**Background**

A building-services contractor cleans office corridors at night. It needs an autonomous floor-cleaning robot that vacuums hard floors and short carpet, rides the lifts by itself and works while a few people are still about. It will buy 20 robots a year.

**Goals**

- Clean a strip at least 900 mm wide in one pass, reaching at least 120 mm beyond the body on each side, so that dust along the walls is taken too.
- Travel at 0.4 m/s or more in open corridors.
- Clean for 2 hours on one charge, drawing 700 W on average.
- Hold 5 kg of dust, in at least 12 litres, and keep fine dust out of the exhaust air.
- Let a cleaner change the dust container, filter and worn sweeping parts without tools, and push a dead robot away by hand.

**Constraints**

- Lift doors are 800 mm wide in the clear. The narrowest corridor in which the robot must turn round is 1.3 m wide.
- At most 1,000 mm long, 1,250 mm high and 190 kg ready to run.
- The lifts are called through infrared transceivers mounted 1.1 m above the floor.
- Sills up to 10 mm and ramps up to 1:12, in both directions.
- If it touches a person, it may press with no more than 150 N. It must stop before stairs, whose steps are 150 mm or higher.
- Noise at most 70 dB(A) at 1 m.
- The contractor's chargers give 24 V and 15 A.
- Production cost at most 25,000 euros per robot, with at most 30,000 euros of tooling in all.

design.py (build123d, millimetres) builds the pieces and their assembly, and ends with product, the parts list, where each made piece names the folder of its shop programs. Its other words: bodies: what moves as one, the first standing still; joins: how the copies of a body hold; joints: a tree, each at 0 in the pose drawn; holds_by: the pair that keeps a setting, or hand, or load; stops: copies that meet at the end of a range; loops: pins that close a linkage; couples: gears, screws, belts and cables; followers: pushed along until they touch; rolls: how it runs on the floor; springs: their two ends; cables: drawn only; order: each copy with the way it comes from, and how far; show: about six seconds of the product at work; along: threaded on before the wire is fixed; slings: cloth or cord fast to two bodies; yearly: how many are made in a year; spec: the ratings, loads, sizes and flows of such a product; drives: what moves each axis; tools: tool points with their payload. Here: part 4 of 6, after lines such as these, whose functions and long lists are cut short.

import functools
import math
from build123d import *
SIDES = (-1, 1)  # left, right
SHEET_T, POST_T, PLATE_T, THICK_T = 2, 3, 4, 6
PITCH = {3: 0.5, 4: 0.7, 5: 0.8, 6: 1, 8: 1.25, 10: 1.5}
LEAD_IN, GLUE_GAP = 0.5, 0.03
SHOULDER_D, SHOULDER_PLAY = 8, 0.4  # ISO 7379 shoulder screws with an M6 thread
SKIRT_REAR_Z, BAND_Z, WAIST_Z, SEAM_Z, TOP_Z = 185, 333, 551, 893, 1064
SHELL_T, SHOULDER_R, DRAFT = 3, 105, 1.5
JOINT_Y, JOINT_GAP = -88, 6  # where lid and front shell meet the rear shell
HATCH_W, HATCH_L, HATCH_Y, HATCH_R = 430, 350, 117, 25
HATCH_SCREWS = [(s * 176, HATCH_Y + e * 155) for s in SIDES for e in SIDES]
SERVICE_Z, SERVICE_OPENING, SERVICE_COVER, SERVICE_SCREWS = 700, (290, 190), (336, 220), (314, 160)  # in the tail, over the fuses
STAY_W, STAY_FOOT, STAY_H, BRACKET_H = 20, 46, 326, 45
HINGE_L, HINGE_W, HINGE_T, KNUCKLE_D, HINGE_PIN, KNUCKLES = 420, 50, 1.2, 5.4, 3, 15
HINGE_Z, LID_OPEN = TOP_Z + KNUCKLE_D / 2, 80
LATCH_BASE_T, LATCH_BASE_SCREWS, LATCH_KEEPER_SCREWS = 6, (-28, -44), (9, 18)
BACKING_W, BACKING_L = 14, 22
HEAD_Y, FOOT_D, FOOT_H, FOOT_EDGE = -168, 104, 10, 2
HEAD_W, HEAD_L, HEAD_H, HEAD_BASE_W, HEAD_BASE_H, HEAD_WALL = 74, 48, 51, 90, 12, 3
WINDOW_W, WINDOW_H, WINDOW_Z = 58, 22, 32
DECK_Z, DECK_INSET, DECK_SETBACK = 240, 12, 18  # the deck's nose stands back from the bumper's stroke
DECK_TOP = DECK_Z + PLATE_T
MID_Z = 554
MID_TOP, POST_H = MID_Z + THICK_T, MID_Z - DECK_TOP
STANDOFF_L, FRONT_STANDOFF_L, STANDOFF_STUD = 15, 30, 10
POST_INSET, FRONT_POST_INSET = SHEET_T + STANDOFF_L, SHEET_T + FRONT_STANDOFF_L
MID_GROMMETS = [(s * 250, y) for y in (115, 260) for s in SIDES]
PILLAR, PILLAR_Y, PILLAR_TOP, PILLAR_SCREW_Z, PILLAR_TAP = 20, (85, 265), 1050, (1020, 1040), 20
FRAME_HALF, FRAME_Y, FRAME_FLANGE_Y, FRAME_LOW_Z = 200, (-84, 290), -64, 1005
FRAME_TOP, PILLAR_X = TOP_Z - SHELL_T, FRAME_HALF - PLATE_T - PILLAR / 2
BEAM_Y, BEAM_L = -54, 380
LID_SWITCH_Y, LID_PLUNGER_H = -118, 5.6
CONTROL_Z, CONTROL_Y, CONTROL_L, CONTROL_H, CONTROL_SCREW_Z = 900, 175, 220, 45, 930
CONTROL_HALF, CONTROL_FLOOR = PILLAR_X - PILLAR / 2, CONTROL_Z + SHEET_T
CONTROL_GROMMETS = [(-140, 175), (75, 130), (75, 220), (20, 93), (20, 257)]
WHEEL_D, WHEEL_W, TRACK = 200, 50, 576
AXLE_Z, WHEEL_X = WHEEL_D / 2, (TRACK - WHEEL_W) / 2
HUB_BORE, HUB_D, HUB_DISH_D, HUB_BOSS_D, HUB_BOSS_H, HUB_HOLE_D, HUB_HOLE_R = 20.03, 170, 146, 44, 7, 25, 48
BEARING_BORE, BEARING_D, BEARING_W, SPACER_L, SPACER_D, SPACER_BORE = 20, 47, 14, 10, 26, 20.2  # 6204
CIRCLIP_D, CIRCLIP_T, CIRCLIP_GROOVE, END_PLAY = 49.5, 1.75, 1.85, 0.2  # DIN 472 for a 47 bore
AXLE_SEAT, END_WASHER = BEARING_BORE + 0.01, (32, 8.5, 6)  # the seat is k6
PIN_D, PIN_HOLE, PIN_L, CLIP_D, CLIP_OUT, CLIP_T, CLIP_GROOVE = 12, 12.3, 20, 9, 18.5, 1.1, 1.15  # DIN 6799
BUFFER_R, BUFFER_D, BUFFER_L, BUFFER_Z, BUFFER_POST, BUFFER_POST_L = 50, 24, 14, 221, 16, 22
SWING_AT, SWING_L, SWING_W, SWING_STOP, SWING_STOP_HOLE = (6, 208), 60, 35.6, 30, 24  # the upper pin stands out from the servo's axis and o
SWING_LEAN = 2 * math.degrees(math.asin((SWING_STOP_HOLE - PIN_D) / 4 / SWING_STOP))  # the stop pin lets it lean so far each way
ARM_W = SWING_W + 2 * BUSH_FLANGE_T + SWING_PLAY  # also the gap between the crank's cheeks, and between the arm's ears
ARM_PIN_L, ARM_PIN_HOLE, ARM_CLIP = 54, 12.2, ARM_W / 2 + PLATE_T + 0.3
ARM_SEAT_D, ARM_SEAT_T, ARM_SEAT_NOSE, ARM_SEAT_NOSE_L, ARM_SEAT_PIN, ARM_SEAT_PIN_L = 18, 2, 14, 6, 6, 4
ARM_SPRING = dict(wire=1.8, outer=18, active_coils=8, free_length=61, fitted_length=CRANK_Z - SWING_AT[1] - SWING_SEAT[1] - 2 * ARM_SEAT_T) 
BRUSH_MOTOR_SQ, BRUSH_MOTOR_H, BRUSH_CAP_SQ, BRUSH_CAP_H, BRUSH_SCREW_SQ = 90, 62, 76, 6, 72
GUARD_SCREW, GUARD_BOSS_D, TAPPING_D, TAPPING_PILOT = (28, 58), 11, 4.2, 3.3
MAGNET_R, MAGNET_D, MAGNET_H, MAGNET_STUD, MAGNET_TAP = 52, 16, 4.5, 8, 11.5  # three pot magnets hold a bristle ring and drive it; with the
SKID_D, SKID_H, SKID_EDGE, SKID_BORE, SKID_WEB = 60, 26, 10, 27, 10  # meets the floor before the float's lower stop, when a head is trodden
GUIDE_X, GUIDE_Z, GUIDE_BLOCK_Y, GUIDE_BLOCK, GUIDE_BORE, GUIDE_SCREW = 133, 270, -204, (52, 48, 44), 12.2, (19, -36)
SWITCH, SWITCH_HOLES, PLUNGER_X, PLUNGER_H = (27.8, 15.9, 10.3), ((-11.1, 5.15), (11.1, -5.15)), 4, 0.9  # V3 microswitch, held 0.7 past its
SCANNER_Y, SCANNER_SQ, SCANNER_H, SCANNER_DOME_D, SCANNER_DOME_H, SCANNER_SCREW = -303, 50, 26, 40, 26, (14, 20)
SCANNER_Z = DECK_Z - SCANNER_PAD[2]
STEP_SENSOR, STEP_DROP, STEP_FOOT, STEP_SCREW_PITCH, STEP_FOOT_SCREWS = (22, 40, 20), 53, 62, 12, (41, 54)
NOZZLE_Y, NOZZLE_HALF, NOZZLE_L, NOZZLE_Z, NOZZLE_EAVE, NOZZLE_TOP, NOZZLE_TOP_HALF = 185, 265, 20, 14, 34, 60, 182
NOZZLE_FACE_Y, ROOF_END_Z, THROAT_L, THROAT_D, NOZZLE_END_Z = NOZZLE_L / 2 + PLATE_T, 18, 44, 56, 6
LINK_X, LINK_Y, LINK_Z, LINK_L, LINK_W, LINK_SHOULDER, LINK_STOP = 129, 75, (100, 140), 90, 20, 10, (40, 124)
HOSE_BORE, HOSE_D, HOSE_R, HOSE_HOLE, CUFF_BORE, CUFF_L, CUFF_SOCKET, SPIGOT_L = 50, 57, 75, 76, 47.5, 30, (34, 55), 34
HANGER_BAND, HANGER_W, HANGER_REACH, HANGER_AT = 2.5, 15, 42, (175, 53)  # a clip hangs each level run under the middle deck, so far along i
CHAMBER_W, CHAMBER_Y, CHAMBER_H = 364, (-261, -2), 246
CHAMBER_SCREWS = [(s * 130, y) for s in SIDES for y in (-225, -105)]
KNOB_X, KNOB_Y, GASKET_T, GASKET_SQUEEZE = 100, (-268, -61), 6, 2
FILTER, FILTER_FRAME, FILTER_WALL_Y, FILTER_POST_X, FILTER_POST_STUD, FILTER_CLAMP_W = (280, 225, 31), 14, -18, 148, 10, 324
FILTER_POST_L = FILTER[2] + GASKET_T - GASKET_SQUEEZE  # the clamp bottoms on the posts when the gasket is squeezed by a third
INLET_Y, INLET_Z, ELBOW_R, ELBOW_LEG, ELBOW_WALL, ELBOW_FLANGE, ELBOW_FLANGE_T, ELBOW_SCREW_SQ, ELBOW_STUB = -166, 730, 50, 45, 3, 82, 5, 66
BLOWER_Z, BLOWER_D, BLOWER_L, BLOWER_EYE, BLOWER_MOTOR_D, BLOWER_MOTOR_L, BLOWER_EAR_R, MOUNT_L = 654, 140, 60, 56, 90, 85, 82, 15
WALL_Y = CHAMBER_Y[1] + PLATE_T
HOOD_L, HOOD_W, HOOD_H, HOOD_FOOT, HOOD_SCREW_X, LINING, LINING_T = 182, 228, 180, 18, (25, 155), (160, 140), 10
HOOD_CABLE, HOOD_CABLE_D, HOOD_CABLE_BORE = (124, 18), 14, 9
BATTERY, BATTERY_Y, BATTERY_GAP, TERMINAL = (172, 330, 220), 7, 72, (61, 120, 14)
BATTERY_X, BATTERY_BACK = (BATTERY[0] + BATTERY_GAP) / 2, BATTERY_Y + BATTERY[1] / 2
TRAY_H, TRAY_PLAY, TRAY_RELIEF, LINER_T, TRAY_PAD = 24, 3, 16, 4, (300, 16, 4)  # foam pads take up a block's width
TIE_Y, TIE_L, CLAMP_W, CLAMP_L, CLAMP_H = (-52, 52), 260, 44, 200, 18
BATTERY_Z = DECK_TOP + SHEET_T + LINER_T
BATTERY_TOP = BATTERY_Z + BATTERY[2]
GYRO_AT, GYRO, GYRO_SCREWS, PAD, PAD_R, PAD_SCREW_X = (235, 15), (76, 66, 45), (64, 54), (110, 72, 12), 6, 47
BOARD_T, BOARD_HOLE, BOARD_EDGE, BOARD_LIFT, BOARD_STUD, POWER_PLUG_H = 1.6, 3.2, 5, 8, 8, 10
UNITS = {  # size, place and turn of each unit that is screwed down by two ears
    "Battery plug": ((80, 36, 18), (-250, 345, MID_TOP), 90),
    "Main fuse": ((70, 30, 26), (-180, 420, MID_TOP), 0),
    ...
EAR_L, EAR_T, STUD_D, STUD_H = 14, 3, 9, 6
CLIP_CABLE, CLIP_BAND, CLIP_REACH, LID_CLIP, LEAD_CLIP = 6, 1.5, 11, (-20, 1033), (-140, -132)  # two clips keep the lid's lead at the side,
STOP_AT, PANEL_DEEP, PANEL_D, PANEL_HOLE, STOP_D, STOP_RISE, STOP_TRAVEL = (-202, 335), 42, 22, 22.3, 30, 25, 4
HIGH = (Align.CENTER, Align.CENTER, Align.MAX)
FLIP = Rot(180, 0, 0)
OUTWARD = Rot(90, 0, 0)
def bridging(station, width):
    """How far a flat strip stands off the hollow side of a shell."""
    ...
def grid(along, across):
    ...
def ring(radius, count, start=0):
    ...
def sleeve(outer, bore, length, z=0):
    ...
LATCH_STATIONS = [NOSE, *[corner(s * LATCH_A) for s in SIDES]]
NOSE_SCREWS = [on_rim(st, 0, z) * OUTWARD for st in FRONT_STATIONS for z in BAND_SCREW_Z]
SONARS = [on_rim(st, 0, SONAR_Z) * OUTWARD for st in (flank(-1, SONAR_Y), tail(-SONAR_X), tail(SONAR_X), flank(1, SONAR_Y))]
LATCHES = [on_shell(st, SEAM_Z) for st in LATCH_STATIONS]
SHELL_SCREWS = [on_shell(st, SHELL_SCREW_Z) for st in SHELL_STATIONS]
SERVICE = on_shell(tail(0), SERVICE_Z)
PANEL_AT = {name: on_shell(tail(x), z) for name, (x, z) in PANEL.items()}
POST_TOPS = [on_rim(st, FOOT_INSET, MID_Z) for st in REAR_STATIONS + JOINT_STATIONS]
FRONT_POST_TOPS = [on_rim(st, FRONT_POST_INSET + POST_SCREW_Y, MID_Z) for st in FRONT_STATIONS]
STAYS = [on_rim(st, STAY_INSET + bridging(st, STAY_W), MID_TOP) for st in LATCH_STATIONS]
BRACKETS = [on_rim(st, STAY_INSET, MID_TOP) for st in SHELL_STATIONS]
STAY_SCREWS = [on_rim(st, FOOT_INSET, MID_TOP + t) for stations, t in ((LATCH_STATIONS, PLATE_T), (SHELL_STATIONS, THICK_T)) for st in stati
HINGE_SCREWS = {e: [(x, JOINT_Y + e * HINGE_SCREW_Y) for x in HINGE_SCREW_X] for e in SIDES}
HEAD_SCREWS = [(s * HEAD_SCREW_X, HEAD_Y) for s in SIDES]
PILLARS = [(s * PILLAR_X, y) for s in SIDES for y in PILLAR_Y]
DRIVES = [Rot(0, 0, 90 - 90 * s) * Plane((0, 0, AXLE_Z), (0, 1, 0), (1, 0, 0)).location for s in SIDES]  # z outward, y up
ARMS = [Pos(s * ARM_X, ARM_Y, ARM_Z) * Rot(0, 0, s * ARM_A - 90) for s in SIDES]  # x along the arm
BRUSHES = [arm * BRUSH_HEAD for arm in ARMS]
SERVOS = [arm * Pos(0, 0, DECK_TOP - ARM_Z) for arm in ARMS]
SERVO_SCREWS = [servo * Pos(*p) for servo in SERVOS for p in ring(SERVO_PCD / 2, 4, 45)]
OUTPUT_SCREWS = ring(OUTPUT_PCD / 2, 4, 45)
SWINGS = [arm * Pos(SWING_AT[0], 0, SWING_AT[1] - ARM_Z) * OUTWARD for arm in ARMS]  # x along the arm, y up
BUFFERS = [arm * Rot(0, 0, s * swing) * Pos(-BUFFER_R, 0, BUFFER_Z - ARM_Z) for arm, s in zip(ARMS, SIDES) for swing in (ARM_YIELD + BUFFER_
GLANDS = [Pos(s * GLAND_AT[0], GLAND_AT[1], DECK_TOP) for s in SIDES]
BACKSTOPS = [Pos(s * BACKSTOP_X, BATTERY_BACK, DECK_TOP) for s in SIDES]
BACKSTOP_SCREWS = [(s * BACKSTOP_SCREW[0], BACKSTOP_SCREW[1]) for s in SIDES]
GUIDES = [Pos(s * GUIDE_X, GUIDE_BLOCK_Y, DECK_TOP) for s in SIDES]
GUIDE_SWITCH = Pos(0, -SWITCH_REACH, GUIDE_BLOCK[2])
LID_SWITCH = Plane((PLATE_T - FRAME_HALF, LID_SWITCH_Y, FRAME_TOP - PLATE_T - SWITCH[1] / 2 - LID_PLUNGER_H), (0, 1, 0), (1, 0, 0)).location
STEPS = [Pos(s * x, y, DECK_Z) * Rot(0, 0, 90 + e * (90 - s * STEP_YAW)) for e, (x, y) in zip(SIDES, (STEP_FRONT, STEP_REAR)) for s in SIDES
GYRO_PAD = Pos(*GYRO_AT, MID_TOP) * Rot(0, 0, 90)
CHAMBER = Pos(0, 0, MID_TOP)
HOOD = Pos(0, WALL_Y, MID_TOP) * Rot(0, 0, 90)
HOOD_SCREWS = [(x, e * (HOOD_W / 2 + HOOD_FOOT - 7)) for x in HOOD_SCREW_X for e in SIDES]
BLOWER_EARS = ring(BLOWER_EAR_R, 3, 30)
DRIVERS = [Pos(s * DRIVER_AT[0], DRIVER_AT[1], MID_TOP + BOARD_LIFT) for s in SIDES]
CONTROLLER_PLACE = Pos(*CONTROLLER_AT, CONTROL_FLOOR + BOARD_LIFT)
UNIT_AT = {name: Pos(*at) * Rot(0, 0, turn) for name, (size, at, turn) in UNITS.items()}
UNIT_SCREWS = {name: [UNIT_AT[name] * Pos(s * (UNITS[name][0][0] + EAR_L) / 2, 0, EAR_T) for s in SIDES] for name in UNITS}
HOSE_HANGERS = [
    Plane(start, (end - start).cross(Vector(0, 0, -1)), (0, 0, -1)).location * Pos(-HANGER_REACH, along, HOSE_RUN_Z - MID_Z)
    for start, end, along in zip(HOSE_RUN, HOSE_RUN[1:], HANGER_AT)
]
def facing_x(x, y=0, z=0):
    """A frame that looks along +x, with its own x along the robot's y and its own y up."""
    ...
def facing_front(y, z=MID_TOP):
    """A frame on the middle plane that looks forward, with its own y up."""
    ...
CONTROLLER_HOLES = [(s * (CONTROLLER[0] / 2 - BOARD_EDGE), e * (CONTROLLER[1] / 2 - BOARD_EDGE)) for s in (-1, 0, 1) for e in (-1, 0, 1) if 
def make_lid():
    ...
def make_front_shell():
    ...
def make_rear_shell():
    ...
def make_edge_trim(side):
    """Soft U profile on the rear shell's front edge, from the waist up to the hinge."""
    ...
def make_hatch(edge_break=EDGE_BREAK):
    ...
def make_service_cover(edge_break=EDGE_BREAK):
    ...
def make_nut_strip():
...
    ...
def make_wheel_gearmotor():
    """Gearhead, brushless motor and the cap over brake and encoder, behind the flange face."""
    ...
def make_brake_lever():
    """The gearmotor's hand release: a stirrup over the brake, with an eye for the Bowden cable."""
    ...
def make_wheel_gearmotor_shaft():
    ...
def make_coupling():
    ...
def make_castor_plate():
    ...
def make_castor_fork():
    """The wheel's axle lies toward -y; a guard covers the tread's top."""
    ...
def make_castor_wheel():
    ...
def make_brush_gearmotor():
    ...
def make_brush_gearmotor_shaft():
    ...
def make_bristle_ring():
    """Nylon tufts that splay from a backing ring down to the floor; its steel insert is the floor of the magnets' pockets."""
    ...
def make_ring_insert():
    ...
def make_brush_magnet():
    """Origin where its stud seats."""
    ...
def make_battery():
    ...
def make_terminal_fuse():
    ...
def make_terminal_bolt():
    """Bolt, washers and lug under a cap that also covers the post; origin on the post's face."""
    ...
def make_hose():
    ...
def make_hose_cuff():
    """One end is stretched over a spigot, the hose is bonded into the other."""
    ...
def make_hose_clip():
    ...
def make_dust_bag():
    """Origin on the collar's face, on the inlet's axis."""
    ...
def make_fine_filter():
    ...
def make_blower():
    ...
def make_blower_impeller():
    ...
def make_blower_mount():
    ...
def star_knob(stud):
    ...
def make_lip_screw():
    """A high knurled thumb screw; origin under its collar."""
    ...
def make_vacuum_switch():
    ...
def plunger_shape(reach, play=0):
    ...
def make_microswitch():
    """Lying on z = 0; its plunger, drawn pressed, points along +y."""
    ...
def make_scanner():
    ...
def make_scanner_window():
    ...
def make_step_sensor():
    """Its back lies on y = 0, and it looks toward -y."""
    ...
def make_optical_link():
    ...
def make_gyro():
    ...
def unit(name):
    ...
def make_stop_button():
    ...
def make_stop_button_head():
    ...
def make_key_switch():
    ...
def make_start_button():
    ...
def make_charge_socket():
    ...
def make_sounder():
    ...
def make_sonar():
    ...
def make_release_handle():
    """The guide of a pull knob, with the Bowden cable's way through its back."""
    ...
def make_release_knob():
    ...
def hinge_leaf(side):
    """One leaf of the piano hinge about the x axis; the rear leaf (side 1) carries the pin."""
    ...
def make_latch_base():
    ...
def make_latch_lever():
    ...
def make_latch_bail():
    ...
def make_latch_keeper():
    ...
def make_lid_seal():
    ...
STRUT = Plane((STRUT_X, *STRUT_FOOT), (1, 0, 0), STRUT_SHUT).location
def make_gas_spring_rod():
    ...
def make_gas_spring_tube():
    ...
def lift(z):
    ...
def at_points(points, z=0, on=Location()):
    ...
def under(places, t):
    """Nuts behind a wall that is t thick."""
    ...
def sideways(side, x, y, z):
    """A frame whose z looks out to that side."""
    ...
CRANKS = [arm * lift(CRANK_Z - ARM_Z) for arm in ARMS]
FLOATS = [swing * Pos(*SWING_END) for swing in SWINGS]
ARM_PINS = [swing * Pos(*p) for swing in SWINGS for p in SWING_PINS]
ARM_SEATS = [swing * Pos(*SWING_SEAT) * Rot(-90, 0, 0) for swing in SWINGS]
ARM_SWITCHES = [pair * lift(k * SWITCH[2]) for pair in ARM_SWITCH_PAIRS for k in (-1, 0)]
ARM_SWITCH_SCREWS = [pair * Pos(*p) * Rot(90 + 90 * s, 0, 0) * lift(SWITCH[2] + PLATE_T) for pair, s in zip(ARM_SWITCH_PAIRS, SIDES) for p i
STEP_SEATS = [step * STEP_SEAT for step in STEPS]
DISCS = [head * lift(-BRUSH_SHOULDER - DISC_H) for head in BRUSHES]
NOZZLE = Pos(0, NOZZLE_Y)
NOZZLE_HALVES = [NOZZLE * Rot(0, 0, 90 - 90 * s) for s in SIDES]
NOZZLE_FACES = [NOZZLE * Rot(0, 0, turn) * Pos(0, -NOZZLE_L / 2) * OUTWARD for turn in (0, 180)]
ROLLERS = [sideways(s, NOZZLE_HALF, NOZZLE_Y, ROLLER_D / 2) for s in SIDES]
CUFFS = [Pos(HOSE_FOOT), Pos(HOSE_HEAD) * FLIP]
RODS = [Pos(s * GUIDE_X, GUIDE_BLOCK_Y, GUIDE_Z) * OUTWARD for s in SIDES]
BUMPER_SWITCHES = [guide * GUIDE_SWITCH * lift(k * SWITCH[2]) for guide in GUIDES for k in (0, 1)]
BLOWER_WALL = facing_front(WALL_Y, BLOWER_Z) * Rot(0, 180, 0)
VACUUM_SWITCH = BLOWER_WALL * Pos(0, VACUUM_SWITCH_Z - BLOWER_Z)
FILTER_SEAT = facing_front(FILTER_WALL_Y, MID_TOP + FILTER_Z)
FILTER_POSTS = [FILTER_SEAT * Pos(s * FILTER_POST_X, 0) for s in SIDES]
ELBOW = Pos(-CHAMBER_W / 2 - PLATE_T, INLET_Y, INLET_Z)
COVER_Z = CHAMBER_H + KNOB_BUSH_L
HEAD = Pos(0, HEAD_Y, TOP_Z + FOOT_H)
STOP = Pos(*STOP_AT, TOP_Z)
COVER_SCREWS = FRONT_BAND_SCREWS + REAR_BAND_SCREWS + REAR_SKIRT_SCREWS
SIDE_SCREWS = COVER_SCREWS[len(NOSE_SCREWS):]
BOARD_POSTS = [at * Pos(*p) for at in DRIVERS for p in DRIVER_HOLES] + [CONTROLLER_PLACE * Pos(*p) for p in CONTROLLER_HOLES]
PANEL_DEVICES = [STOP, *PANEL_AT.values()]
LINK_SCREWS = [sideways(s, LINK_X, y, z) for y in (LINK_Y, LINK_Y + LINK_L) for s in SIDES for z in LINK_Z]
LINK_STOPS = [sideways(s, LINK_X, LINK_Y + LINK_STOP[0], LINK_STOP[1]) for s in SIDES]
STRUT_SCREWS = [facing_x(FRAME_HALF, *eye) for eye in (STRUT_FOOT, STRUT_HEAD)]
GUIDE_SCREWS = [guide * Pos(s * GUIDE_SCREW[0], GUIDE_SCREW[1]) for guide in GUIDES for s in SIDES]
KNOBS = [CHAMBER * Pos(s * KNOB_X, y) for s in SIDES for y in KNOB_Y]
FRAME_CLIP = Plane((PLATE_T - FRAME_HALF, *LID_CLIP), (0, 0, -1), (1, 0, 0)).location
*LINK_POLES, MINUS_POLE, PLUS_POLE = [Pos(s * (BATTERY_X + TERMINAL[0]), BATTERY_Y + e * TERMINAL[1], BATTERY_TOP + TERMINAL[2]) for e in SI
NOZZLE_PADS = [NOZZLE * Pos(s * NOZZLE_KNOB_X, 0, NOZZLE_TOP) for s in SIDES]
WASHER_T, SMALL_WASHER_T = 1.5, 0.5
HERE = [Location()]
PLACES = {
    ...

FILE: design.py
    "Wheel washer": [drive * lift(WHEEL_X + WHEEL_W + HUB_BOSS_H) for drive in DRIVES],
    "Wheel screw, thread lock": [drive * lift(WHEEL_X + WHEEL_W + HUB_BOSS_H + END_WASHER[2]) for drive in DRIVES],
    # side brushes
    "Arm servo": SERVOS,
    "Arm servo output": SERVOS,
    "Servo screw": under(SERVO_SCREWS, PLATE_T),
    "Arm buffer": BUFFERS,
    "Arm crank": CRANKS,
    "Crank cheek": [swing * lift(e * (ARM_W + PLATE_T) / 2) for swing in SWINGS for e in SIDES],
    "Crank screw": under([at for crank in CRANKS for at in at_points(OUTPUT_SCREWS, 0, crank)], 0),
    "Arm switch": ARM_SWITCHES,
    "Arm switch plunger": ARM_SWITCHES,
    "Arm switch screw": ARM_SWITCH_SCREWS,
    "Arm switch nut": under(ARM_SWITCH_SCREWS, PLATE_T + 2 * SWITCH[2]),
    "Arm link": SWINGS,
    "Link bush": [swing * Pos(*p) * end * lift(SWING_W / 2) for swing in SWINGS for p in SWING_BORES for end in (Location(), FLIP)],
    "Arm spring seat": [seat * end for seat in ARM_SEATS for end in (Location(), lift(ARM_SPRING["fitted_length"] + 2 * ARM_SEAT_T) * FLIP)],
    "Arm spring": [seat * lift(ARM_SEAT_T) for seat in ARM_SEATS],
    "Arm pin": ARM_PINS,
    "Arm clip": [pin * lift(z) for pin in ARM_PINS for z in (-ARM_CLIP - CLIP_T, ARM_CLIP)],
    "Brush arm": ARMS,
    "Arm ear": [at * lift(e * (ARM_W + PLATE_T) / 2) for at in FLOATS for e in SIDES],
    "Cable gland": GLANDS,
    "Gland nut": under(GLANDS, PLATE_T),
    "Brush gearmotor": BRUSHES,
    "Brush gearmotor shaft": BRUSHES,
    "Brush motor screw, thread lock": [at * FLIP for head in BRUSHES for at in at_points(grid(BRUSH_SCREW_SQ, BRUSH_SCREW_SQ), -THICK_T, head)],
    "Guard nose": BRUSHES,
    "Guard back": BRUSHES,
    "Guard screw": [at * FLIP for head in BRUSHES for at in at_points(grid(2 * GUARD_SCREW[0], 2 * GUARD_SCREW[1]), -THICK_T, head)],
    "Brush disc": DISCS,
    "Bristle ring": DISCS,
    "Ring insert": DISCS,
    "Brush magnet": [at * FLIP for disc in DISCS for at in at_points(ring(MAGNET_R, 3), 0, disc)],
    "Brush skid": under(DISCS, 0),
    "Brush washer": under(DISCS, SKID_WEB),
    "Brush screw, thread lock": under(DISCS, SKID_WEB + WASHER_T),
    # nozzle
    "Nozzle roof": [half * Plane((THROAT_L / 2, 0, NOZZLE_TOP), ROOF_RUN, ROOF_RUN.cross(Vector(0, 1, 0))).location for half in NOZZLE_HALVES],
    "Nozzle face": NOZZLE_FACES,
    "Nozzle end": [half * facing_x(NOZZLE_HALF) for half in NOZZLE_HALVES],
    "Nozzle throat": [NOZZLE * lift(NOZZLE_TOP)],
    "Nozzle spigot": [NOZZLE * lift(NOZZLE_TOP + SHEET_T)],
    "Nozzle pad": NOZZLE_PADS,
    "Left nozzle carrier": HERE,
    "Right nozzle carrier": HERE,
    "Nozzle knob": [pad * lift(THICK_T + PLATE_T) for pad in NOZZLE_PADS],
    "Nozzle lip": [NOZZLE_FACES[1] * lift(PLATE_T)],
    "Front lip": [NOZZLE_FACES[0] * lift(PLATE_T)],
    "Lip strip": [face * lift(PLATE_T + SHEET_T) for face in NOZZLE_FACES],
    "Lip screw": [at for face in NOZZLE_FACES for at in at_points(LIP_SCREWS, PLATE_T + 2 * SHEET_T, face)],
    "Nozzle roller": [at * lift(SHOULDER_PLAY / 2) for at in ROLLERS],
    "Roller screw": ROLLERS,
    "Nozzle link": [sideways(s, LINK_X + LINK_SHOULDER / 2, LINK_Y + LINK_L / 2, z) for s in SIDES for z in LINK_Z],
    "Link screw": LINK_SCREWS,
    "Link stop": LINK_STOPS,
    "Link nut": under(LINK_SCREWS + LINK_STOPS, PLATE_T),
    "Suction hose": HERE,
    "Hose cuff": CUFFS,
    "Hose clip": [CUFFS[1] * lift(CUFF_L / 2)],
    "Hose hanger": HOSE_HANGERS,
    "Hanger screw": [at * lift(HANGER_BAND) for at in HOSE_HANGERS],
    # bumper and sensors
    "Bumper": HERE,
    "Bumper carrier": HERE,
    "Guide rod": RODS,
    "Bumper spring": [rod * lift(GUIDE_BLOCK[1]) for rod in RODS],
    "Bumper flag": RODS,
    "Flag screw": [rod * lift(-PLATE_T) * FLIP for rod in RODS],
    "Guide block": GUIDES,
    "Guide screw": [at * lift(GUIDE_BLOCK[2]) for at in GUIDE_SCREWS],
    "Guide nut": under(GUIDE_SCREWS, PLATE_T),
    "Bumper switch": BUMPER_SWITCHES,
    "Bumper switch plunger": BUMPER_SWITCHES,
    "Bumper switch screw": [at for guide in GUIDES for at in at_points(SWITCH_HOLES, 2 * SWITCH[2], guide * GUIDE_SWITCH)],
    "Laser scanner": [Pos(0, SCANNER_Y, SCANNER_Z)],
    "Laser scanner window": [Pos(0, SCANNER_Y, SCANNER_Z - SCANNER_H)],
    "Scanner pad": [Pos(0, SCANNER_Y + SCANNER_SCREW[1], SCANNER_Z)],
    "Scanner screw": [Pos(s * SCANNER_SCREW[0], SCANNER_Y + SCANNER_SCREW[1], DECK_TOP) for s in SIDES],
    "Sensor bracket": STEPS,
    "Sensor bracket screw": [step * Pos(0, y, -PLATE_T) * FLIP for step in STEPS for y in STEP_FOOT_SCREWS],
    "Step sensor": STEP_SEATS,
    "Step sensor screw": [seat * Pos(0, PLATE_T, e * STEP_SCREW_PITCH / 2) * Rot(-90, 0, 0) for seat in STEP_SEATS for e in SIDES],
    "Sonar": SONARS,
    "Sonar nut": under(SONARS, SHEET_T),
    # batteries
    "Battery": [Pos(s * BATTERY_X, BATTERY_Y, BATTERY_Z) * Rot(0, 0, 90 - 90 * s) for s in SIDES],
    "Tray liner": [Pos(s * BATTERY_X, BATTERY_Y, BATTERY_Z - LINER_T) for s in SIDES],
    "Tray pad": [sideways(e, BATTERY[0] / 2 + TRAY_PLAY + e * s * BATTERY_X, BATTERY_Y, DECK_TOP + TRAY_H - TRAY_PAD[1] / 2) for s in SIDES for e in SIDES],
    "Battery stop": BACKSTOPS,
    "Battery stop screw": [at for stop in BACKSTOPS for at in at_points(BACKSTOP_SCREWS, POST_T, stop)],
    "Terminal fuse": [PLUS_POLE],
    "Terminal bolt": [*LINK_POLES, MINUS_POLE],
    "Tie rod": [Pos(0, y, DECK_Z - 12 + TIE_L) for y in TIE_Y],
    "Battery clamp": [Pos(0, y, BATTERY_TOP) for y in TIE_Y],
    "Tie rod nut": [Pos(0, y, DECK_Z) * FLIP for y in TIE_Y] + [Pos(0, y, BATTERY_TOP + POST_T) for y in TIE_Y],
    # upper frame and electrics
    "Middle deck": [lift(MID_Z)],
    "Middle deck grommet": at_points(MID_GROMMETS, MID_Z),
    "Middle deck screw": [at * lift(THICK_T) for at in POST_TOPS],
    "Middle deck nut": under(POST_TOPS, POST_T),
    "Front post screw": under(FRONT_POST_TOPS, POST_T),
    "Pillar": at_points(PILLARS, MID_TOP),
    "Pillar screw": [at * FLIP for at in at_points(PILLARS, MID_Z)],
    "Top frame": [lift(FRAME_TOP)],
    "Hinge beam": [Pos(0, BEAM_Y, FRAME_TOP - PLATE_T - PILLAR / 2)],
    "Top frame screw": [sideways(s, FRAME_HALF, y, z) for s in SIDES for y in PILLAR_Y for z in PILLAR_SCREW_Z],
    "Control box": [Pos(0, CONTROL_Y, CONTROL_Z)],
    "Control box screw": [sideways(s, CONTROL_HALF - SHEET_T, y, CONTROL_SCREW_Z) * FLIP for s in SIDES for y in PILLAR_Y],
    "Box grommet": at_points(CONTROL_GROMMETS, CONTROL_Z),
    "Wheel driver board": DRIVERS,
    "Controller board": [CONTROLLER_PLACE],
    "Board standoff": [at * lift(-BOARD_LIFT) for at in BOARD_POSTS],
    "Board standoff nut": under(BOARD_POSTS[-len(CONTROLLER_HOLES):], BOARD_LIFT + SHEET_T),
    "Board screw": [at * lift(BOARD_T) for at in BOARD_POSTS],
    **{name: [at] for name, at in UNIT_AT.items()},
    "Unit screw": [at for name in UNITS if name != "Safety relay" for at in UNIT_SCREWS[name]],
    "Relay screw": UNIT_SCREWS["Safety relay"],
    "Relay nut": under(UNIT_SCREWS["Safety relay"], EAR_T + SHEET_T),
    "Gyro pad": [GYRO_PAD],
    "Gyro pad screw": [GYRO_PAD * Pos(s * PAD_SCREW_X, 0, PAD[2]) for s in SIDES],
    "Gyro": [GYRO_PAD * lift(PAD[2])],
    "Gyro screw": at_points(grid(*GYRO_SCREWS), PAD[2] + PLATE_T, GYRO_PAD),
    "Lid switch": [LID_SWITCH],
    "Lid switch plunger": [LID_SWITCH],
    "Lid switch screw": at_points(SWITCH_HOLES, SWITCH[2], LID_SWITCH),
    "Lid switch washer": under(at_points(SWITCH_HOLES, 0, LID_SWITCH), PLATE_T),
    "Lid switch nut": under(at_points(SWITCH_HOLES, 0, LID_SWITCH), PLATE_T + SMALL_WASHER_T),
    "Cable clip": [FRAME_CLIP],
    "Clip screw": [FRAME_CLIP * lift(CLIP_BAND)],
    # filter box and blower
    "Filter box": [CHAMBER],
    "Inlet wall": [facing_x(-CHAMBER_W / 2 - PLATE_T, 0, MID_TOP)],
    "Side wall": [facing_x(CHAMBER_W / 2, 0, MID_TOP)],
    "Filter wall": [facing_front(FILTER_WALL_Y + PLATE_T)],
    "Filter gasket": [FILTER_SEAT],
    "Blower wall": [facing_front(WALL_Y)],
    "Box rim": [CHAMBER * lift(CHAMBER_H)],
    "Filter box screw": at_points(CHAMBER_SCREWS, POST_T, CHAMBER),
    "Cover gasket": [CHAMBER * lift(COVER_Z - GASKET_T)],
    "Box cover": [CHAMBER * lift(COVER_Z)],
    "Knob bush": [at * lift(CHAMBER_H) for at in KNOBS],
    "Cover knob": [at * lift(COVER_Z + PLATE_T) for at in KNOBS],
    "Inlet elbow": [ELBOW],
    "Elbow screw, thread lock": at_points(grid(ELBOW_SCREW_SQ, ELBOW_SCREW_SQ), ELBOW_FLANGE_T, ELBOW * sideways(-1, 0, 0, 0)),
    "Dust bag": [ELBOW * Pos(PLATE_T)],
    "Fine filter": [FILTER_SEAT * lift(GASKET_T - GASKET_SQUEEZE)],
    "Filter post": FILTER_POSTS,
    "Filter clamp": [FILTER_SEAT * lift(FILTER_POST_L)],
    "Filter knob": [at * lift(FILTER_POST_L + PLATE_T) for at in FILTER_POSTS],
    "Blower seal": [BLOWER_WALL],
    "Blower mount": at_points(BLOWER_EARS, 0, BLOWER_WALL),
    "Blower": [BLOWER_WALL * lift(MOUNT_L)],
    "Blower impeller": [BLOWER_WALL * lift(MOUNT_L)],
    "Blower nut": at_points(BLOWER_EARS, MOUNT_L + EAR_T, BLOWER_WALL),
    "Vacuum switch": [VACUUM_SWITCH],
    "Vacuum switch nut": under([VACUUM_SWITCH], PLATE_T),
    "Silencer hood": [HOOD],
    "Silencer lining": [HOOD * at for at in (
        Pos(HOOD_L / 2 - 6, 0, HOOD_H - SHEET_T) * FLIP,
        sideways(1, HOOD_L - SHEET_T, 0, HOOD_H / 2 + 14) * FLIP,
        *[Plane((HOOD_L / 2 - 6, s * (HOOD_W / 2 - SHEET_T), HOOD_H / 2 + 14), (1, 0, 0), (0, -s, 0)).location for s in SIDES],
    )],
    "Hood grommet": [HOOD * Pos(0, SHEET_T - HOOD_W / 2) * OUTWARD * Pos(*HOOD_CABLE)],
    "Hood screw": at_points(HOOD_SCREWS, SHEET_T, HOOD),
    # covers
    "Cover standoff": [at * lift(-POST_INSET) for at in SIDE_SCREWS],
    "Front standoff": [at * lift(-FRONT_POST_INSET) for at in NOSE_SCREWS],
    "Cover standoff nut": under(NOSE_SCREWS, FRONT_POST_INSET + POST_T) + under(SIDE_SCREWS, POST_INSET + POST_T),
    "Cover screw": COVER_SCREWS,
    "Front band": HERE,
    "Rear band": HERE,
    "Rear skirt": HERE,
    "Front shell": HERE,
    "Lid seal": HERE,
    "Latch stay": STAYS,
    "Nose stay screw": STAY_SCREWS[:1],
    "Stay screw": STAY_SCREWS[1:],
    "Shell bracket": BRACKETS,
    "Rear shell": HERE,
    "Shell screw": SHELL_SCREWS,
    "Left edge trim": HERE,
    "Right edge trim": HERE,
    "Hatch": [Pos(0, HATCH_Y, TOP_Z)],
    "Hatch screw": at_points(HATCH_SCREWS, TOP_Z + SHEET_T),
    "Nut strip": at_points([(s * SERVICE_SCREWS[0] / 2, 0) for s in SIDES], -SHELL_T, SERVICE),
    "Service cover": [SERVICE],
    "Service cover screw": at_points(grid(*SERVICE_SCREWS), SHEET_T, SERVICE),
    "Emergency stop button": [STOP],
    "Emergency stop button head": [STOP],
    **{name: [at] for name, at in PANEL_AT.items()},
    "Release knob": [PANEL_AT["Release handle"]],
    "Panel nut": under(PANEL_DEVICES, SHELL_T),
    # lid
    "Lid": HERE,
    "Lid plate": [lift(FRAME_TOP)],
    "Lid bush": [Pos(0, HEAD_Y, FRAME_TOP - PLATE_T)],
    "Lead clip": [Pos(*LEAD_CLIP, FRAME_TOP - PLATE_T) * FLIP],
    "Hinge fixed leaf": [Pos(0, JOINT_Y, HINGE_Z)],
    "Hinge lid leaf": [Pos(0, JOINT_Y, HINGE_Z)],
    "Hinge screw": at_points(HINGE_SCREWS[-1] + HINGE_SCREWS[1], TOP_Z + HINGE_T),
    "Gas spring rod": [STRUT],
    "Gas spring tube": [STRUT],
    "Gas spring screw": STRUT_SCREWS,
    "Gas spring nut": under(STRUT_SCREWS, PLATE_T),
    "Head foot": [HEAD * lift(-FOOT_H)],
    "Head housing": [HEAD],
    "Head window": [HEAD * Pos(0, SHEET_T - HEAD_L / 2, WINDOW_Z) * OUTWARD],
    "Optical link": [HEAD],
    "Head screw": [at * FLIP for at in at_points(HEAD_SCREWS, FRAME_TOP - PLATE_T)],
    "Latch base": LATCHES,
    "Latch lever": LATCHES,
    "Latch bail": LATCHES,
    "Latch screw": [latch * Pos(0, y, -SHELL_T - bridging(st, STAY_W) - PLATE_T) * FLIP for latch, st in zip(LATCHES, LATCH_STATIONS) for y in LATCH_BASE_SCREWS],
    "Latch keeper": LATCHES,
    "Keeper plate": [latch * lift(-SHELL_T - bridging(st, BACKING_W)) for latch, st in zip(LATCHES, LATCH_STATIONS)],
    "Keeper screw": [latch * Pos(0, y, SHEET_T) for latch in LATCHES for y in LATCH_KEEPER_SCREWS],
}


def stand(name, piece):
    return [place * piece for place in PLACES[name]]


if __name__ == "__main__":
    assembly = Compound(children=[
        PLACES["Deck"][0] * make_deck(),  # Deck-1
        *stand("Cross tube", make_cross_tube()),  # Cross tube
        *stand("Front spine", make_front_spine()),  # Front spine
        *stand("Rear spine", make_rear_spine()),  # Rear spine
        PLACES["Castor bracket"][0] * make_castor_bracket(),  # Castor bracket-1
        *stand("Rocker cheek", make_rocker_cheek()),  # Rocker cheek
        *stand("Link hanger", make_link_hanger()),  # Link hanger
        *stand("Buffer post", make_buffer_post()),  # Buffer post
        *stand("Battery tray", make_battery_tray()),  # Battery tray
        *stand("Post", make_post()),  # Post
        *stand("Joint post", make_joint_post()),  # Joint post
        PLACES["Front skirt"][0] * make_front_skirt(),  # Front skirt-1
        *stand("Skirt stay", make_skirt_stay()),  # Skirt stay
        *stand("Deck grommet", grommet(PLATE_T)),  # Deck grommet
        *stand("Castor plate", make_castor_plate()),  # Castor plate
        *stand("Castor fork", make_castor_fork()),  # Castor fork
        *stand("Castor wheel", make_castor_wheel()),  # Castor wheel
        *stand("Castor screw", cap_screw(8, 25)),  # Castor screw
        *stand("Castor nut", lock_nut(8)),  # Castor nut
        *stand("Rocker", make_rocker()),  # Rocker
        PLACES["Rocker plate"][0] * make_rocker_plate(),  # Rocker plate-1
        *stand("Rocker pin", make_rocker_pin()),  # Rocker pin
        *stand("Rocker clip", split_ring(CLIP_OUT, CLIP_D, CLIP_T, 7.6)),  # Rocker clip
        *stand("Spring seat", make_spring_seat()),  # Spring seat
        PLACES["Castor spring"][0] * make_castor_spring(),  # Castor spring-1
        *stand("Drive box", make_drive_box()),  # Drive box
        *stand("Drive box screw", button_screw(8, 12)),  # Drive box screw
        *stand("Wheel gearmotor", make_wheel_gearmotor()),  # Wheel gearmotor
        *stand("Wheel gearmotor shaft", make_wheel_gearmotor_shaft()),  # Wheel gearmotor shaft
        *stand("Brake lever", make_brake_lever()),  # Brake lever
        *stand("Gearmotor screw", cap_screw(8, 70)),  # Gearmotor screw
        *stand("Coupling", make_coupling()),  # Coupling
        *stand("Bearing housing", make_bearing_housing()),  # Bearing housing
        *stand("Housing screw", cap_screw(6, 16)),  # Housing screw
        *stand("Axle", make_axle()),  # Axle
        *stand("Axle key", make_parallel_key()),  # Axle key
        *stand("Bearing inner ring", sleeve(28.6, BEARING_BORE, BEARING_W)),  # Bearing inner ring
        *stand("Bearing outer ring", sleeve(BEARING_D, 29.2, BEARING_W)),  # Bearing outer ring
        *stand("Bearing spacer", make_bearing_spacer()),  # Bearing spacer
        *stand("Bearing circlip", split_ring(CIRCLIP_D, 41, CIRCLIP_T, 10)),  # Bearing circlip
        *stand("Wheel hub", make_wheel_hub()),  # Wheel hub
        *stand("Tyre", make_tyre()),  # Tyre
        *stand("Wheel washer", make_wheel_washer()),  # Wheel washer
        *stand("Wheel screw, thread lock", cap_screw(8, 25)),  # Wheel screw, thread lock
        *stand("Arm servo", make_arm_servo()),  # Arm servo
        *stand("Arm servo output", make_arm_servo_output()),  # Arm servo output
        *stand("Servo screw", button_screw(4, 12)),  # Servo screw
        *stand("Arm buffer", sleeve(BUFFER_D, BUFFER_POST + 2 * GLUE_GAP, BUFFER_L)),  # Arm buffer
        *stand("Arm crank", make_arm_crank()),  # Arm crank
        *stand("Crank cheek", make_crank_cheek()),  # Crank cheek
        *stand("Crank screw", button_screw(4, 16)),  # Crank screw
        *stand("Arm switch", make_microswitch()),  # Arm switch
        *stand("Arm switch plunger", plunger_shape(PLUNGER_H)),  # Arm switch plunger
        *stand("Arm switch screw", cap_screw(3, 30)),  # Arm switch screw
        *stand("Arm switch nut", lock_nut(3)),  # Arm switch nut
        *stand("Arm link", make_arm_link()),  # Arm link
        *stand("Link bush", make_link_bush()),  # Link bush
        *stand("Arm spring seat", make_arm_spring_seat()),  # Arm spring seat
        *stand("Arm spring", make_arm_spring()),  # Arm spring
        *stand("Arm pin", make_arm_pin()),  # Arm pin
        *stand("Arm clip", split_ring(CLIP_OUT, CLIP_D, CLIP_T, 7.6)),  # Arm clip
        *stand("Brush arm", make_brush_arm()),  # Brush arm
        *stand("Arm ear", make_arm_ear()),  # Arm ear
        *stand("Cable gland", make_cable_gland()),  # Cable gland
        *stand("Gland nut", make_gland_nut()),  # Gland nut
        *stand("Brush gearmotor", make_brush_gearmotor()),  # Brush gearmotor
        *stand("Brush gearmotor shaft", make_brush_gearmotor_shaft()),  # Brush gearmotor shaft
        *stand("Brush motor screw, thread lock", cap_screw(6, 16)),  # Brush motor screw, thread lock
        *stand("Guard nose", make_guard_nose()),  # Guard nose
        *stand("Guard back", make_guard_back()),  # Guard back
        *stand("Guard screw", pan_screw(TAPPING_D, 16)),  # Guard screw
        *stand("Brush disc", make_brush_disc()),  # Brush disc
        *stand("Bristle ring", make_bristle_ring()),  # Bristle ring
        *stand("Ring insert", make_ring_insert()),  # Ring insert
        *stand("Brush magnet", make_brush_magnet()),  # Brush magnet
        *stand("Brush skid", make_brush_skid()),  # Brush skid
        *stand("Brush washer", sleeve(25, 6.4, WASHER_T)),  # Brush washer
        *stand("Brush screw, thread lock", cap_screw(6, 25)),  # Brush screw, thread lock
        *stand("Nozzle roof", make_nozzle_roof()),  # Nozzle roof
        *stand("Nozzle face", make_nozzle_face()),  # Nozzle face
        *stand("Nozzle end", make_nozzle_end()),  # Nozzle end
        PLACES["Nozzle throat"][0] * make_nozzle_throat(),  # Nozzle throat-1
        PLACES["Nozzle spigot"][0] * make_nozzle_spigot(),  # Nozzle spigot-1

        *stand("Nozzle pad", make_nozzle_pad()),  # Nozzle pad
        PLACES["Left nozzle carrier"][0] * make_left_nozzle_carrier(),  # Left nozzle carrier-1
        PLACES["Right nozzle carrier"][0] * make_right_nozzle_carrier(),  # Right nozzle carrier-1
        *stand("Nozzle knob", star_knob(12)),  # Nozzle knob
        PLACES["Nozzle lip"][0] * make_nozzle_lip(),  # Nozzle lip-1
        PLACES["Front lip"][0] * make_front_lip(),  # Front lip-1
        *stand("Lip strip", make_lip_strip()),  # Lip strip
        *stand("Lip screw", make_lip_screw()),  # Lip screw
        *stand("Nozzle roller", make_nozzle_roller()),  # Nozzle roller
        *stand("Roller screw", shoulder_screw(16)),  # Roller screw
        *stand("Nozzle link", make_nozzle_link()),  # Nozzle link
        *stand("Link screw", shoulder_screw(10)),  # Link screw
        *stand("Link stop", shoulder_screw(10)),  # Link stop
        *stand("Link nut", lock_nut(6)),  # Link nut
        PLACES["Suction hose"][0] * make_hose(),  # Suction hose-1
        *stand("Hose cuff", make_hose_cuff()),  # Hose cuff
        PLACES["Hose clip"][0] * make_hose_clip(),  # Hose clip-1
        *stand("Hose hanger", p_clip(HOSE_D, HANGER_BAND, HANGER_W, HANGER_REACH, 5)),  # Hose hanger
        *stand("Hanger screw", button_screw(5, 8)),  # Hanger screw
        PLACES["Bumper"][0] * make_bumper(),  # Bumper-1
        PLACES["Bumper carrier"][0] * make_bumper_carrier(),  # Bumper carrier-1
        *stand("Guide rod", make_guide_rod()),  # Guide rod
        *stand("Bumper spring", make_bumper_spring()),  # Bumper spring
        *stand("Bumper flag", make_bumper_flag()),  # Bumper flag
        *stand("Flag screw", cap_screw(6, 16)),  # Flag screw
        *stand("Guide block", make_guide_block()),  # Guide block
        *stand("Guide screw", cap_screw(5, 60)),  # Guide screw
        *stand("Guide nut", lock_nut(5)),  # Guide nut
        *stand("Bumper switch", make_microswitch()),  # Bumper switch
        *stand("Bumper switch plunger", plunger_shape(PLUNGER_H)),  # Bumper switch plunger
        *stand("Bumper switch screw", cap_screw(3, 30)),  # Bumper switch screw
        PLACES["Laser scanner"][0] * make_scanner(),  # Laser scanner-1
        PLACES["Laser scanner window"][0] * make_scanner_window(),  # Laser scanner window-1
        PLACES["Scanner pad"][0] * make_scanner_pad(),  # Scanner pad-1
        *stand("Scanner screw", cap_screw(3, 20)),  # Scanner screw
        *stand("Sensor bracket", make_sensor_bracket()),  # Sensor bracket
        *stand("Sensor bracket screw", cap_screw(4, 8)),  # Sensor bracket screw
        *stand("Step sensor", make_step_sensor()),  # Step sensor
        *stand("Step sensor screw", pan_screw(3, 10)),  # Step sensor screw
        *stand("Sonar", make_sonar()),  # Sonar
        *stand("Sonar nut", sleeve(29, PANEL_D, 6)),  # Sonar nut
        *stand("Battery", make_battery()),  # Battery
        *stand("Tray liner", make_tray_liner()),  # Tray liner
        *stand("Tray pad", Box(*TRAY_PAD, align=HIGH)),  # Tray pad
        *stand("Battery stop", make_battery_stop()),  # Battery stop
        *stand("Battery stop screw", cap_screw(6, 10)),  # Battery stop screw
        PLACES["Terminal fuse"][0] * make_terminal_fuse(),  # Terminal fuse-1
        *stand("Terminal bolt", make_terminal_bolt()),  # Terminal bolt
        *stand("Tie rod", Cylinder(3, TIE_L, align=HIGH)),  # Tie rod
        *stand("Battery clamp", make_battery_clamp()),  # Battery clamp
        *stand("Tie rod nut", lock_nut(6)),  # Tie rod nut
        PLACES["Middle deck"][0] * make_middle_deck(),  # Middle deck-1
        *stand("Middle deck grommet", grommet(THICK_T)),  # Middle deck grommet
        *stand("Middle deck screw", cap_screw(5, 16)),  # Middle deck screw
        *stand("Middle deck nut", lock_nut(5)),  # Middle deck nut
        *stand("Front post screw", cap_screw(5, 8)),  # Front post screw
        *stand("Pillar", make_pillar()),  # Pillar
        *stand("Pillar screw", cap_screw(8, 20)),  # Pillar screw
        PLACES["Top frame"][0] * make_top_frame(),  # Top frame-1
        PLACES["Hinge beam"][0] * make_hinge_beam(),  # Hinge beam-1
        *stand("Top frame screw", cap_screw(5, 16)),  # Top frame screw
        PLACES["Control box"][0] * make_control_box(),  # Control box-1
        *stand("Control box screw", cap_screw(5, 12)),  # Control box screw
        *stand("Box grommet", grommet(SHEET_T)),  # Box grommet
        *stand("Wheel driver board", make_wheel_driver_board()),  # Wheel driver board
        PLACES["Controller board"][0] * make_controller_board(),  # Controller board-1
        *stand("Board standoff", standoff(3, BOARD_LIFT, BOARD_STUD)),  # Board standoff
        *stand("Board standoff nut", lock_nut(3)),  # Board standoff nut
        *stand("Board screw", pan_screw(3, 6)),  # Board screw
        PLACES["Battery plug"][0] * unit("Battery plug"),  # Battery plug-1
        PLACES["Main fuse"][0] * unit("Main fuse"),  # Main fuse-1
        PLACES["Contactor"][0] * unit("Contactor"),  # Contactor-1
        PLACES["Fuse block"][0] * unit("Fuse block"),  # Fuse block-1
        PLACES["Blower driver"][0] * unit("Blower driver"),  # Blower driver-1
        PLACES["Precharge resistor"][0] * unit("Precharge resistor"),  # Precharge resistor-1
        PLACES["Brake chopper"][0] * unit("Brake chopper"),  # Brake chopper-1
        PLACES["Safety relay"][0] * unit("Safety relay"),  # Safety relay-1
        *stand("Unit screw", cap_screw(4, 10)),  # Unit screw
        *stand("Relay screw", cap_screw(4, 12)),  # Relay screw
        *stand("Relay nut", lock_nut(4)),  # Relay nut
        PLACES["Gyro pad"][0] * make_gyro_pad(),  # Gyro pad-1
        *stand("Gyro pad screw", cap_screw(5, 20)),  # Gyro pad screw
        PLACES["Gyro"][0] * make_gyro(),  # Gyro-1
        *stand("Gyro screw", cap_screw(4, 12)),  # Gyro screw
        PLACES["Lid switch"][0] * make_microswitch(),  # Lid switch-1
        PLACES["Lid switch plunger"][0] * plunger_shape(LID_PLUNGER_H),  # Lid switch plunger-1
        *stand("Lid switch screw", cap_screw(3, 20)),  # Lid switch screw
        *stand("Lid switch washer", sleeve(7, 3.2, SMALL_WASHER_T)),  # Lid switch washer
        *stand("Lid switch nut", lock_nut(3)),  # Lid switch nut
        PLACES["Cable clip"][0] * p_clip(CLIP_CABLE, CLIP_BAND, 10, CLIP_REACH, 4),  # Cable clip-1
        PLACES["Clip screw"][0] * button_screw(4, 6),  # Clip screw-1
        PLACES["Filter box"][0] * make_filter_box(),  # Filter box-1
        PLACES["Inlet wall"][0] * make_inlet_wall(),  # Inlet wall-1
        PLACES["Side wall"][0] * make_side_wall(),  # Side wall-1
        PLACES["Filter wall"][0] * make_filter_wall(),  # Filter wall-1
        PLACES["Filter gasket"][0] * make_filter_gasket(),  # Filter gasket-1
        PLACES["Blower wall"][0] * make_blower_wall(),  # Blower wall-1
        PLACES["Box rim"][0] * make_box_rim(),  # Box rim-1
        *stand("Filter box screw", cap_screw(5, 8)),  # Filter box screw
        PLACES["Cover gasket"][0] * make_cover_gasket(),  # Cover gasket-1
        PLACES["Box cover"][0] * make_box_cover(),  # Box cover-1
        *stand("Knob bush", make_knob_bush()),  # Knob bush
        *stand("Cover knob", star_knob(16)),  # Cover knob
        PLACES["Inlet elbow"][0] * make_inlet_elbow(),  # Inlet elbow-1
        *stand("Elbow screw, thread lock", cap_screw(4, 10)),  # Elbow screw, thread lock
        PLACES["Dust bag"][0] * make_dust_bag(),  # Dust bag-1
        PLACES["Fine filter"][0] * make_fine_filter(),  # Fine filter-1
        *stand("Filter post", standoff(6, FILTER_POST_L, FILTER_POST_STUD)),  # Filter post
        PLACES["Filter clamp"][0] * make_filter_clamp(),  # Filter clamp-1
        *stand("Filter knob", star_knob(12)),  # Filter knob
        PLACES["Blower seal"][0] * make_blower_seal(),  # Blower seal-1
        *stand("Blower mount", make_blower_mount()),  # Blower mount
        PLACES["Blower"][0] * make_blower(),  # Blower-1
        PLACES["Blower impeller"][0] * make_blower_impeller(),  # Blower impeller-1
        *stand("Blower nut", lock_nut(4)),  # Blower nut
        PLACES["Vacuum switch"][0] * make_vacuum_switch(),  # Vacuum switch-1
        PLACES["Vacuum switch nut"][0] * thin_nut(8),  # Vacuum switch nut-1
        PLACES["Silencer hood"][0] * make_silencer_hood(),  # Silencer hood-1
        *stand("Silencer lining", make_silencer_lining()),  # Silencer lining
        PLACES["Hood grommet"][0] * grommet(SHEET_T, HOOD_CABLE_D, HOOD_CABLE_BORE),  # Hood grommet-1
        *stand("Hood screw", cap_screw(4, 8)),  # Hood screw
        *stand("Cover standoff", standoff(4, STANDOFF_L, STANDOFF_STUD)),  # Cover standoff
        *stand("Front standoff", standoff(4, FRONT_STANDOFF_L, STANDOFF_STUD)),  # Front standoff
        *stand("Cover standoff nut", lock_nut(4)),  # Cover standoff nut
        *stand("Cover screw", button_screw(4, 8)),  # Cover screw
        PLACES["Front band"][0] * make_front_band(),  # Front band-1
        PLACES["Rear band"][0] * make_rear_band(),  # Rear band-1
        PLACES["Rear skirt"][0] * make_rear_skirt(),  # Rear skirt-1
        PLACES["Front shell"][0] * make_front_shell(),  # Front shell-1
        PLACES["Lid seal"][0] * make_lid_seal(),  # Lid seal-1
        *stand("Latch stay", make_latch_stay()),  # Latch stay
        PLACES["Nose stay screw"][0] * cap_screw(5, 10),  # Nose stay screw-1
        *stand("Stay screw", cap_screw(5, 12)),  # Stay screw
        *stand("Shell bracket", make_shell_bracket()),  # Shell bracket
        PLACES["Rear shell"][0] * make_rear_shell(),  # Rear shell-1
        *stand("Shell screw", button_screw(5, 10)),  # Shell screw
        PLACES["Left edge trim"][0] * make_edge_trim(-1),  # Left edge trim-1
        PLACES["Right edge trim"][0] * make_edge_trim(1),  # Right edge trim-1
        PLACES["Hatch"][0] * make_hatch(),  # Hatch-1
        *stand("Hatch screw", button_screw(4, 10)),  # Hatch screw
        *stand("Nut strip", make_nut_strip()),  # Nut strip
        PLACES["Service cover"][0] * make_service_cover(),  # Service cover-1
        *stand("Service cover screw", button_screw(4, 10)),  # Service cover screw
        PLACES["Emergency stop button"][0] * make_stop_button(),  # Emergency stop button-1
        PLACES["Emergency stop button head"][0] * make_stop_button_head(),  # Emergency stop button head-1
        PLACES["Key switch"][0] * make_key_switch(),  # Key switch-1
        PLACES["Start button"][0] * make_start_button(),  # Start button-1
        PLACES["Sounder"][0] * make_sounder(),  # Sounder-1
        PLACES["Release handle"][0] * make_release_handle(),  # Release handle-1
        PLACES["Release knob"][0] * make_release_knob(),  # Release knob-1
        PLACES["Charge socket"][0] * make_charge_socket(),  # Charge socket-1
        *stand("Panel nut", sleeve(29, PANEL_D, 6)),  # Panel nut
        PLACES["Lid"][0] * make_lid(),  # Lid-1
        PLACES["Lid plate"][0] * make_lid_plate(),  # Lid plate-1
        PLACES["Lid bush"][0] * make_lid_bush(),  # Lid bush-1
        PLACES["Lead clip"][0] * make_lead_clip(),  # Lead clip-1
        PLACES["Hinge fixed leaf"][0] * hinge_leaf(1),  # Hinge fixed leaf-1
        PLACES["Hinge lid leaf"][0] * hinge_leaf(-1),  # Hinge lid leaf-1
        *stand("Hinge screw", button_screw(4, 10)),  # Hinge screw
        PLACES["Gas spring rod"][0] * make_gas_spring_rod(),  # Gas spring rod-1
        PLACES["Gas spring tube"][0] * make_gas_spring_tube(),  # Gas spring tube-1
        *stand("Gas spring screw", shoulder_screw(16)),  # Gas spring screw
        *stand("Gas spring nut", lock_nut(6)),  # Gas spring nut
        PLACES["Head foot"][0] * make_head_foot(),  # Head foot-1
        PLACES["Head housing"][0] * make_head_housing(),  # Head housing-1
        PLACES["Head window"][0] * make_head_window(),  # Head window-1
        PLACES["Optical link"][0] * make_optical_link(),  # Optical link-1
        *stand("Head screw", pan_screw(TAPPING_D, 25)),  # Head screw
        *stand("Latch base", make_latch_base()),  # Latch base
        *stand("Latch lever", make_latch_lever()),  # Latch lever
        *stand("Latch bail", make_latch_bail()),  # Latch bail
        *stand("Latch screw", pan_screw(3, 12)),  # Latch screw
        *stand("Latch keeper", make_latch_keeper()),  # Latch keeper
        *stand("Keeper plate", make_keeper_plate()),  # Keeper plate
        *stand("Keeper screw", pan_screw(3, 10)),  # Keeper screw
    ])


# ---------------------------------------------------------------- Product

STEEL, TURNING_STEEL, SHEET_ALU, BAR_ALU, ACETAL = "mild steel S235", "free-cutting steel 11SMnPb30", "aluminium 5052-H32", "aluminium 6061-T6", "acetal (POM)"
STRONG_STEEL = "structural steel S355"
SILVER_PAINT, BLUE_PAINT, SKIRT_PAINT, GUARD_PAINT, DARK_PAINT = "#b3b5b8 paint", "#1443c8 paint", "#a5b4c6 paint", "#8e979a paint", "#2b2d31 paint"
WHEEL_MOTOR = "brushless gear motor 24 V 120 W, 3000 rpm, gearbox 50:1, 15 N m, with 0.5 N m spring brake, hand release and 500-pulse encoder"
ARM_SERVO = "back-drivable servo gear motor 24 V 30 W, planetary gearbox 50:1, 60 rpm, 3.8 N m, with output bearing, absolute encoder and RS-485"
RELEASE_PULL = "turn-to-lock pull control for a Bowden cable, 22 mm hole, stroke 22, with NC contact"
BRUSH_MOTOR = "flat DC gear motor 24 V 30 W, gearbox 25:1, 120 rpm, 1.9 N m, with suppression capacitors and thermal cut-out"
BLOWER = "through-flow vacuum motor with blower, 24 V 500 W, 18000 rpm, 2 m3/min, suppressed, with thermal cut-out"
CASTOR = "swivel castor with tread guard, top plate 100 x 85, 100 x 28 polyurethane, 150 kg"
SIDE_BRUSH = "side brush bristle ring 260, nylon tufts, with a steel insert"
SCANNER = "laser scanner 5 V 2.5 W, 4 m, RS-232, with a stop-field output"
STOP_BUTTON = "low-profile emergency stop button, 25 high, for a 22 mm hole, two NC contacts"
BUMPER_SWITCH, LID_MICROSWITCH = "microswitch V3, pin plunger, 5 A 250 V", "microswitch V3, long plunger, 5 A 250 V"
HINGE = "piano hinge 50 x 1.2, 420 long, stainless"
GAS_SPRING = "gas spring with eyes 6/15, stroke 100, 265 long, 60 N"
LATCH = "over-centre draw latch 106 x 41, 300 N, with brass M3 inserts"
X, Y, Z = (1, 0, 0), (0, 1, 0), (0, 0, 1)
UP, DOWN, FRONT, BACK = Z, (0, 0, -1), (0, -1, 0), Y
HANDS = ("left", "right")
LATCH_NAMES = ("front", "left", "right")


def male(d, z0, z1, at=(0, 0), pitch=None):
    return {"male": True, "d": d, "pitch": pitch or PITCH[d], "from": [*at, z0], "to": [*at, z1]}


def female(d, z0, z1, at=(0, 0), pitch=None):
    return {**male(d, z0, z1, at, pitch), "male": False}


def made(name, material, finish, **more):
    return {"folder": name.lower().replace(" ", "_"), "material": material, "finish": finish, **more}


def bought(name, material, finish, grams, *threads, **more):
    return {"bought": name, "material": material, "finish": finish, "grams": grams, **({"threads": list(threads)} if threads else {}), **more}


def every(*names):
    return [f"{name}-{k + 1}" for name in names for k in range(len(PLACES[name]))]


def share(k, *names, of=2):
    """The copies of each piece that belong to the k-th of several like units."""
    return [copy for name in names for copy in every(name)[k * len(PLACES[name]) // of:(k + 1) * len(PLACES[name]) // of]]


def place_of(copy):
    name, _, number = copy.rpartition("-")
    return PLACES[name][int(number) - 1]


def point(place, *local):
    return [round(v, 4) for v in (place * Pos(*local or (0, 0, 0))).position]


def way(place, local=Z):
    return [round(v, 6) for v in (place * Pos(*local)).position - place.position]


def joined(a, b, how):
    """Joins copies in turn; a single copy is joined to all of the others."""
    count = max(len(a), len(b))
    return [[a[k * len(a) // count], b[k * len(b) // count], how] for k in range(count)]


def hinge(name, on, moves, place, axis=Z, **more):
    return {"name": name, "type": "hinge", "on": on, "moves": moves, "at": point(place), "axis": way(place, axis), **more}


def put(copies, direction, travel=120, **more):
    return [{"put": copies, "from": list(direction), "travel": travel, **more}]


def fit(copies, travel=40, local=Z):
    """Each copy comes in along one of its own axes; those that come the same way go in together."""
    steps = {}
    for copy in copies:
        steps.setdefault(tuple(way(place_of(copy), local)), []).append(copy)
    return [step for direction, alike in steps.items() for step in put(alike, direction, travel)]


def reach(copies, *moves):
    """Each copy comes in round corners; the moves lie in its own frame, from its place outward."""
    return [{"put": [copy], "path": [way(place_of(copy), move) for move in moves]} for copy in copies]


def group(name, steps, direction, travel, **more):
    return [{"group": name, "steps": steps}, *put(["@" + name], direction, travel, **more)]


def first(*copies):
    return [{"put": list(copies)}]


def link_stop(height):
    """How far a nozzle link swings before it meets the stop screw that stands so high beside it."""
    return math.degrees(math.acos((LINK_W + SHOULDER_D) / 2 / math.hypot(LINK_STOP[0], height)) - math.atan2(LINK_STOP[0], height))


PANEL_THREAD = male(PANEL_D, -0.5, -14, pitch=1.5)
PANEL_NUT = bought("panel nut M22 x 1.5", "PA6", "grey plastic", 4, female(PANEL_D, 0, 6, pitch=1.5))
FLOAT = round(link_stop(LINK_STOP[1] - LINK_Z[0]), 2)
LINKS = ["left lower link", "left upper link", "right lower link", "right upper link"]
LINK_PINS = PLACES["Link screw"]
PLUNGERS = {  # each switch's plunger, what holds it in, and the body that carries the switch
    **{f"bumper switch {k + 1}": (copy, f"Bumper flag-{k // 2 + 1}", "chassis") for k, copy in enumerate(every("Bumper switch plunger"))},
    **{f"arm switch {k + 1}": (copy, f"Arm link-{k // 2 + 1}", f"{HANDS[k // 2]} arm crank") for k, copy in enumerate(every("Arm switch plunger"))},
    "lid switch": ("Lid switch plunger-1", "Lid plate-1", "chassis"),
}
GIVE = round(2 * SWING_LEAN, 2)


def wheel_drive(k):
    out, mine = way(DRIVES[k]), functools.partial(share, k)
    inward = [-v for v in out]
    inner, outer, spacers, keys = mine("Bearing inner ring"), mine("Bearing outer ring"), mine("Bearing spacer"), mine("Axle key")
    cartridge = [
        *first(*mine("Axle")), *put([inner[0], outer[0]], out), *put(spacers[:1], out), *put([inner[1], outer[1]], out),
        *put(mine("Bearing housing"), inward), *put(mine("Bearing circlip"), out), *fit(keys[:1], 20, X),
    ]
    wheel = [*first(*mine("Wheel hub")), *put(mine("Tyre"), out)]  # the tyre is vulcanised onto the hub
    steps = [
        *first(*mine("Drive box")), *put(mine("Wheel gearmotor", "Wheel gearmotor shaft", "Brake lever"), inward), *fit(mine("Gearmotor screw"), 140),
        *put(mine("Coupling"), out), *group(f"{HANDS[k]} cartridge", cartridge, out, 120), *fit(mine("Housing screw")),
        *put(spacers[1:], out), *fit(keys[1:], 20, X), *group(f"{HANDS[k]} wheel", wheel, out, 120), *put(mine("Wheel washer"), out), *fit(mine("Wheel screw, thread lock")),
    ]
    return [*group(f"{HANDS[k]} drive", steps, DOWN, 260), *fit(mine("Drive box screw"))]
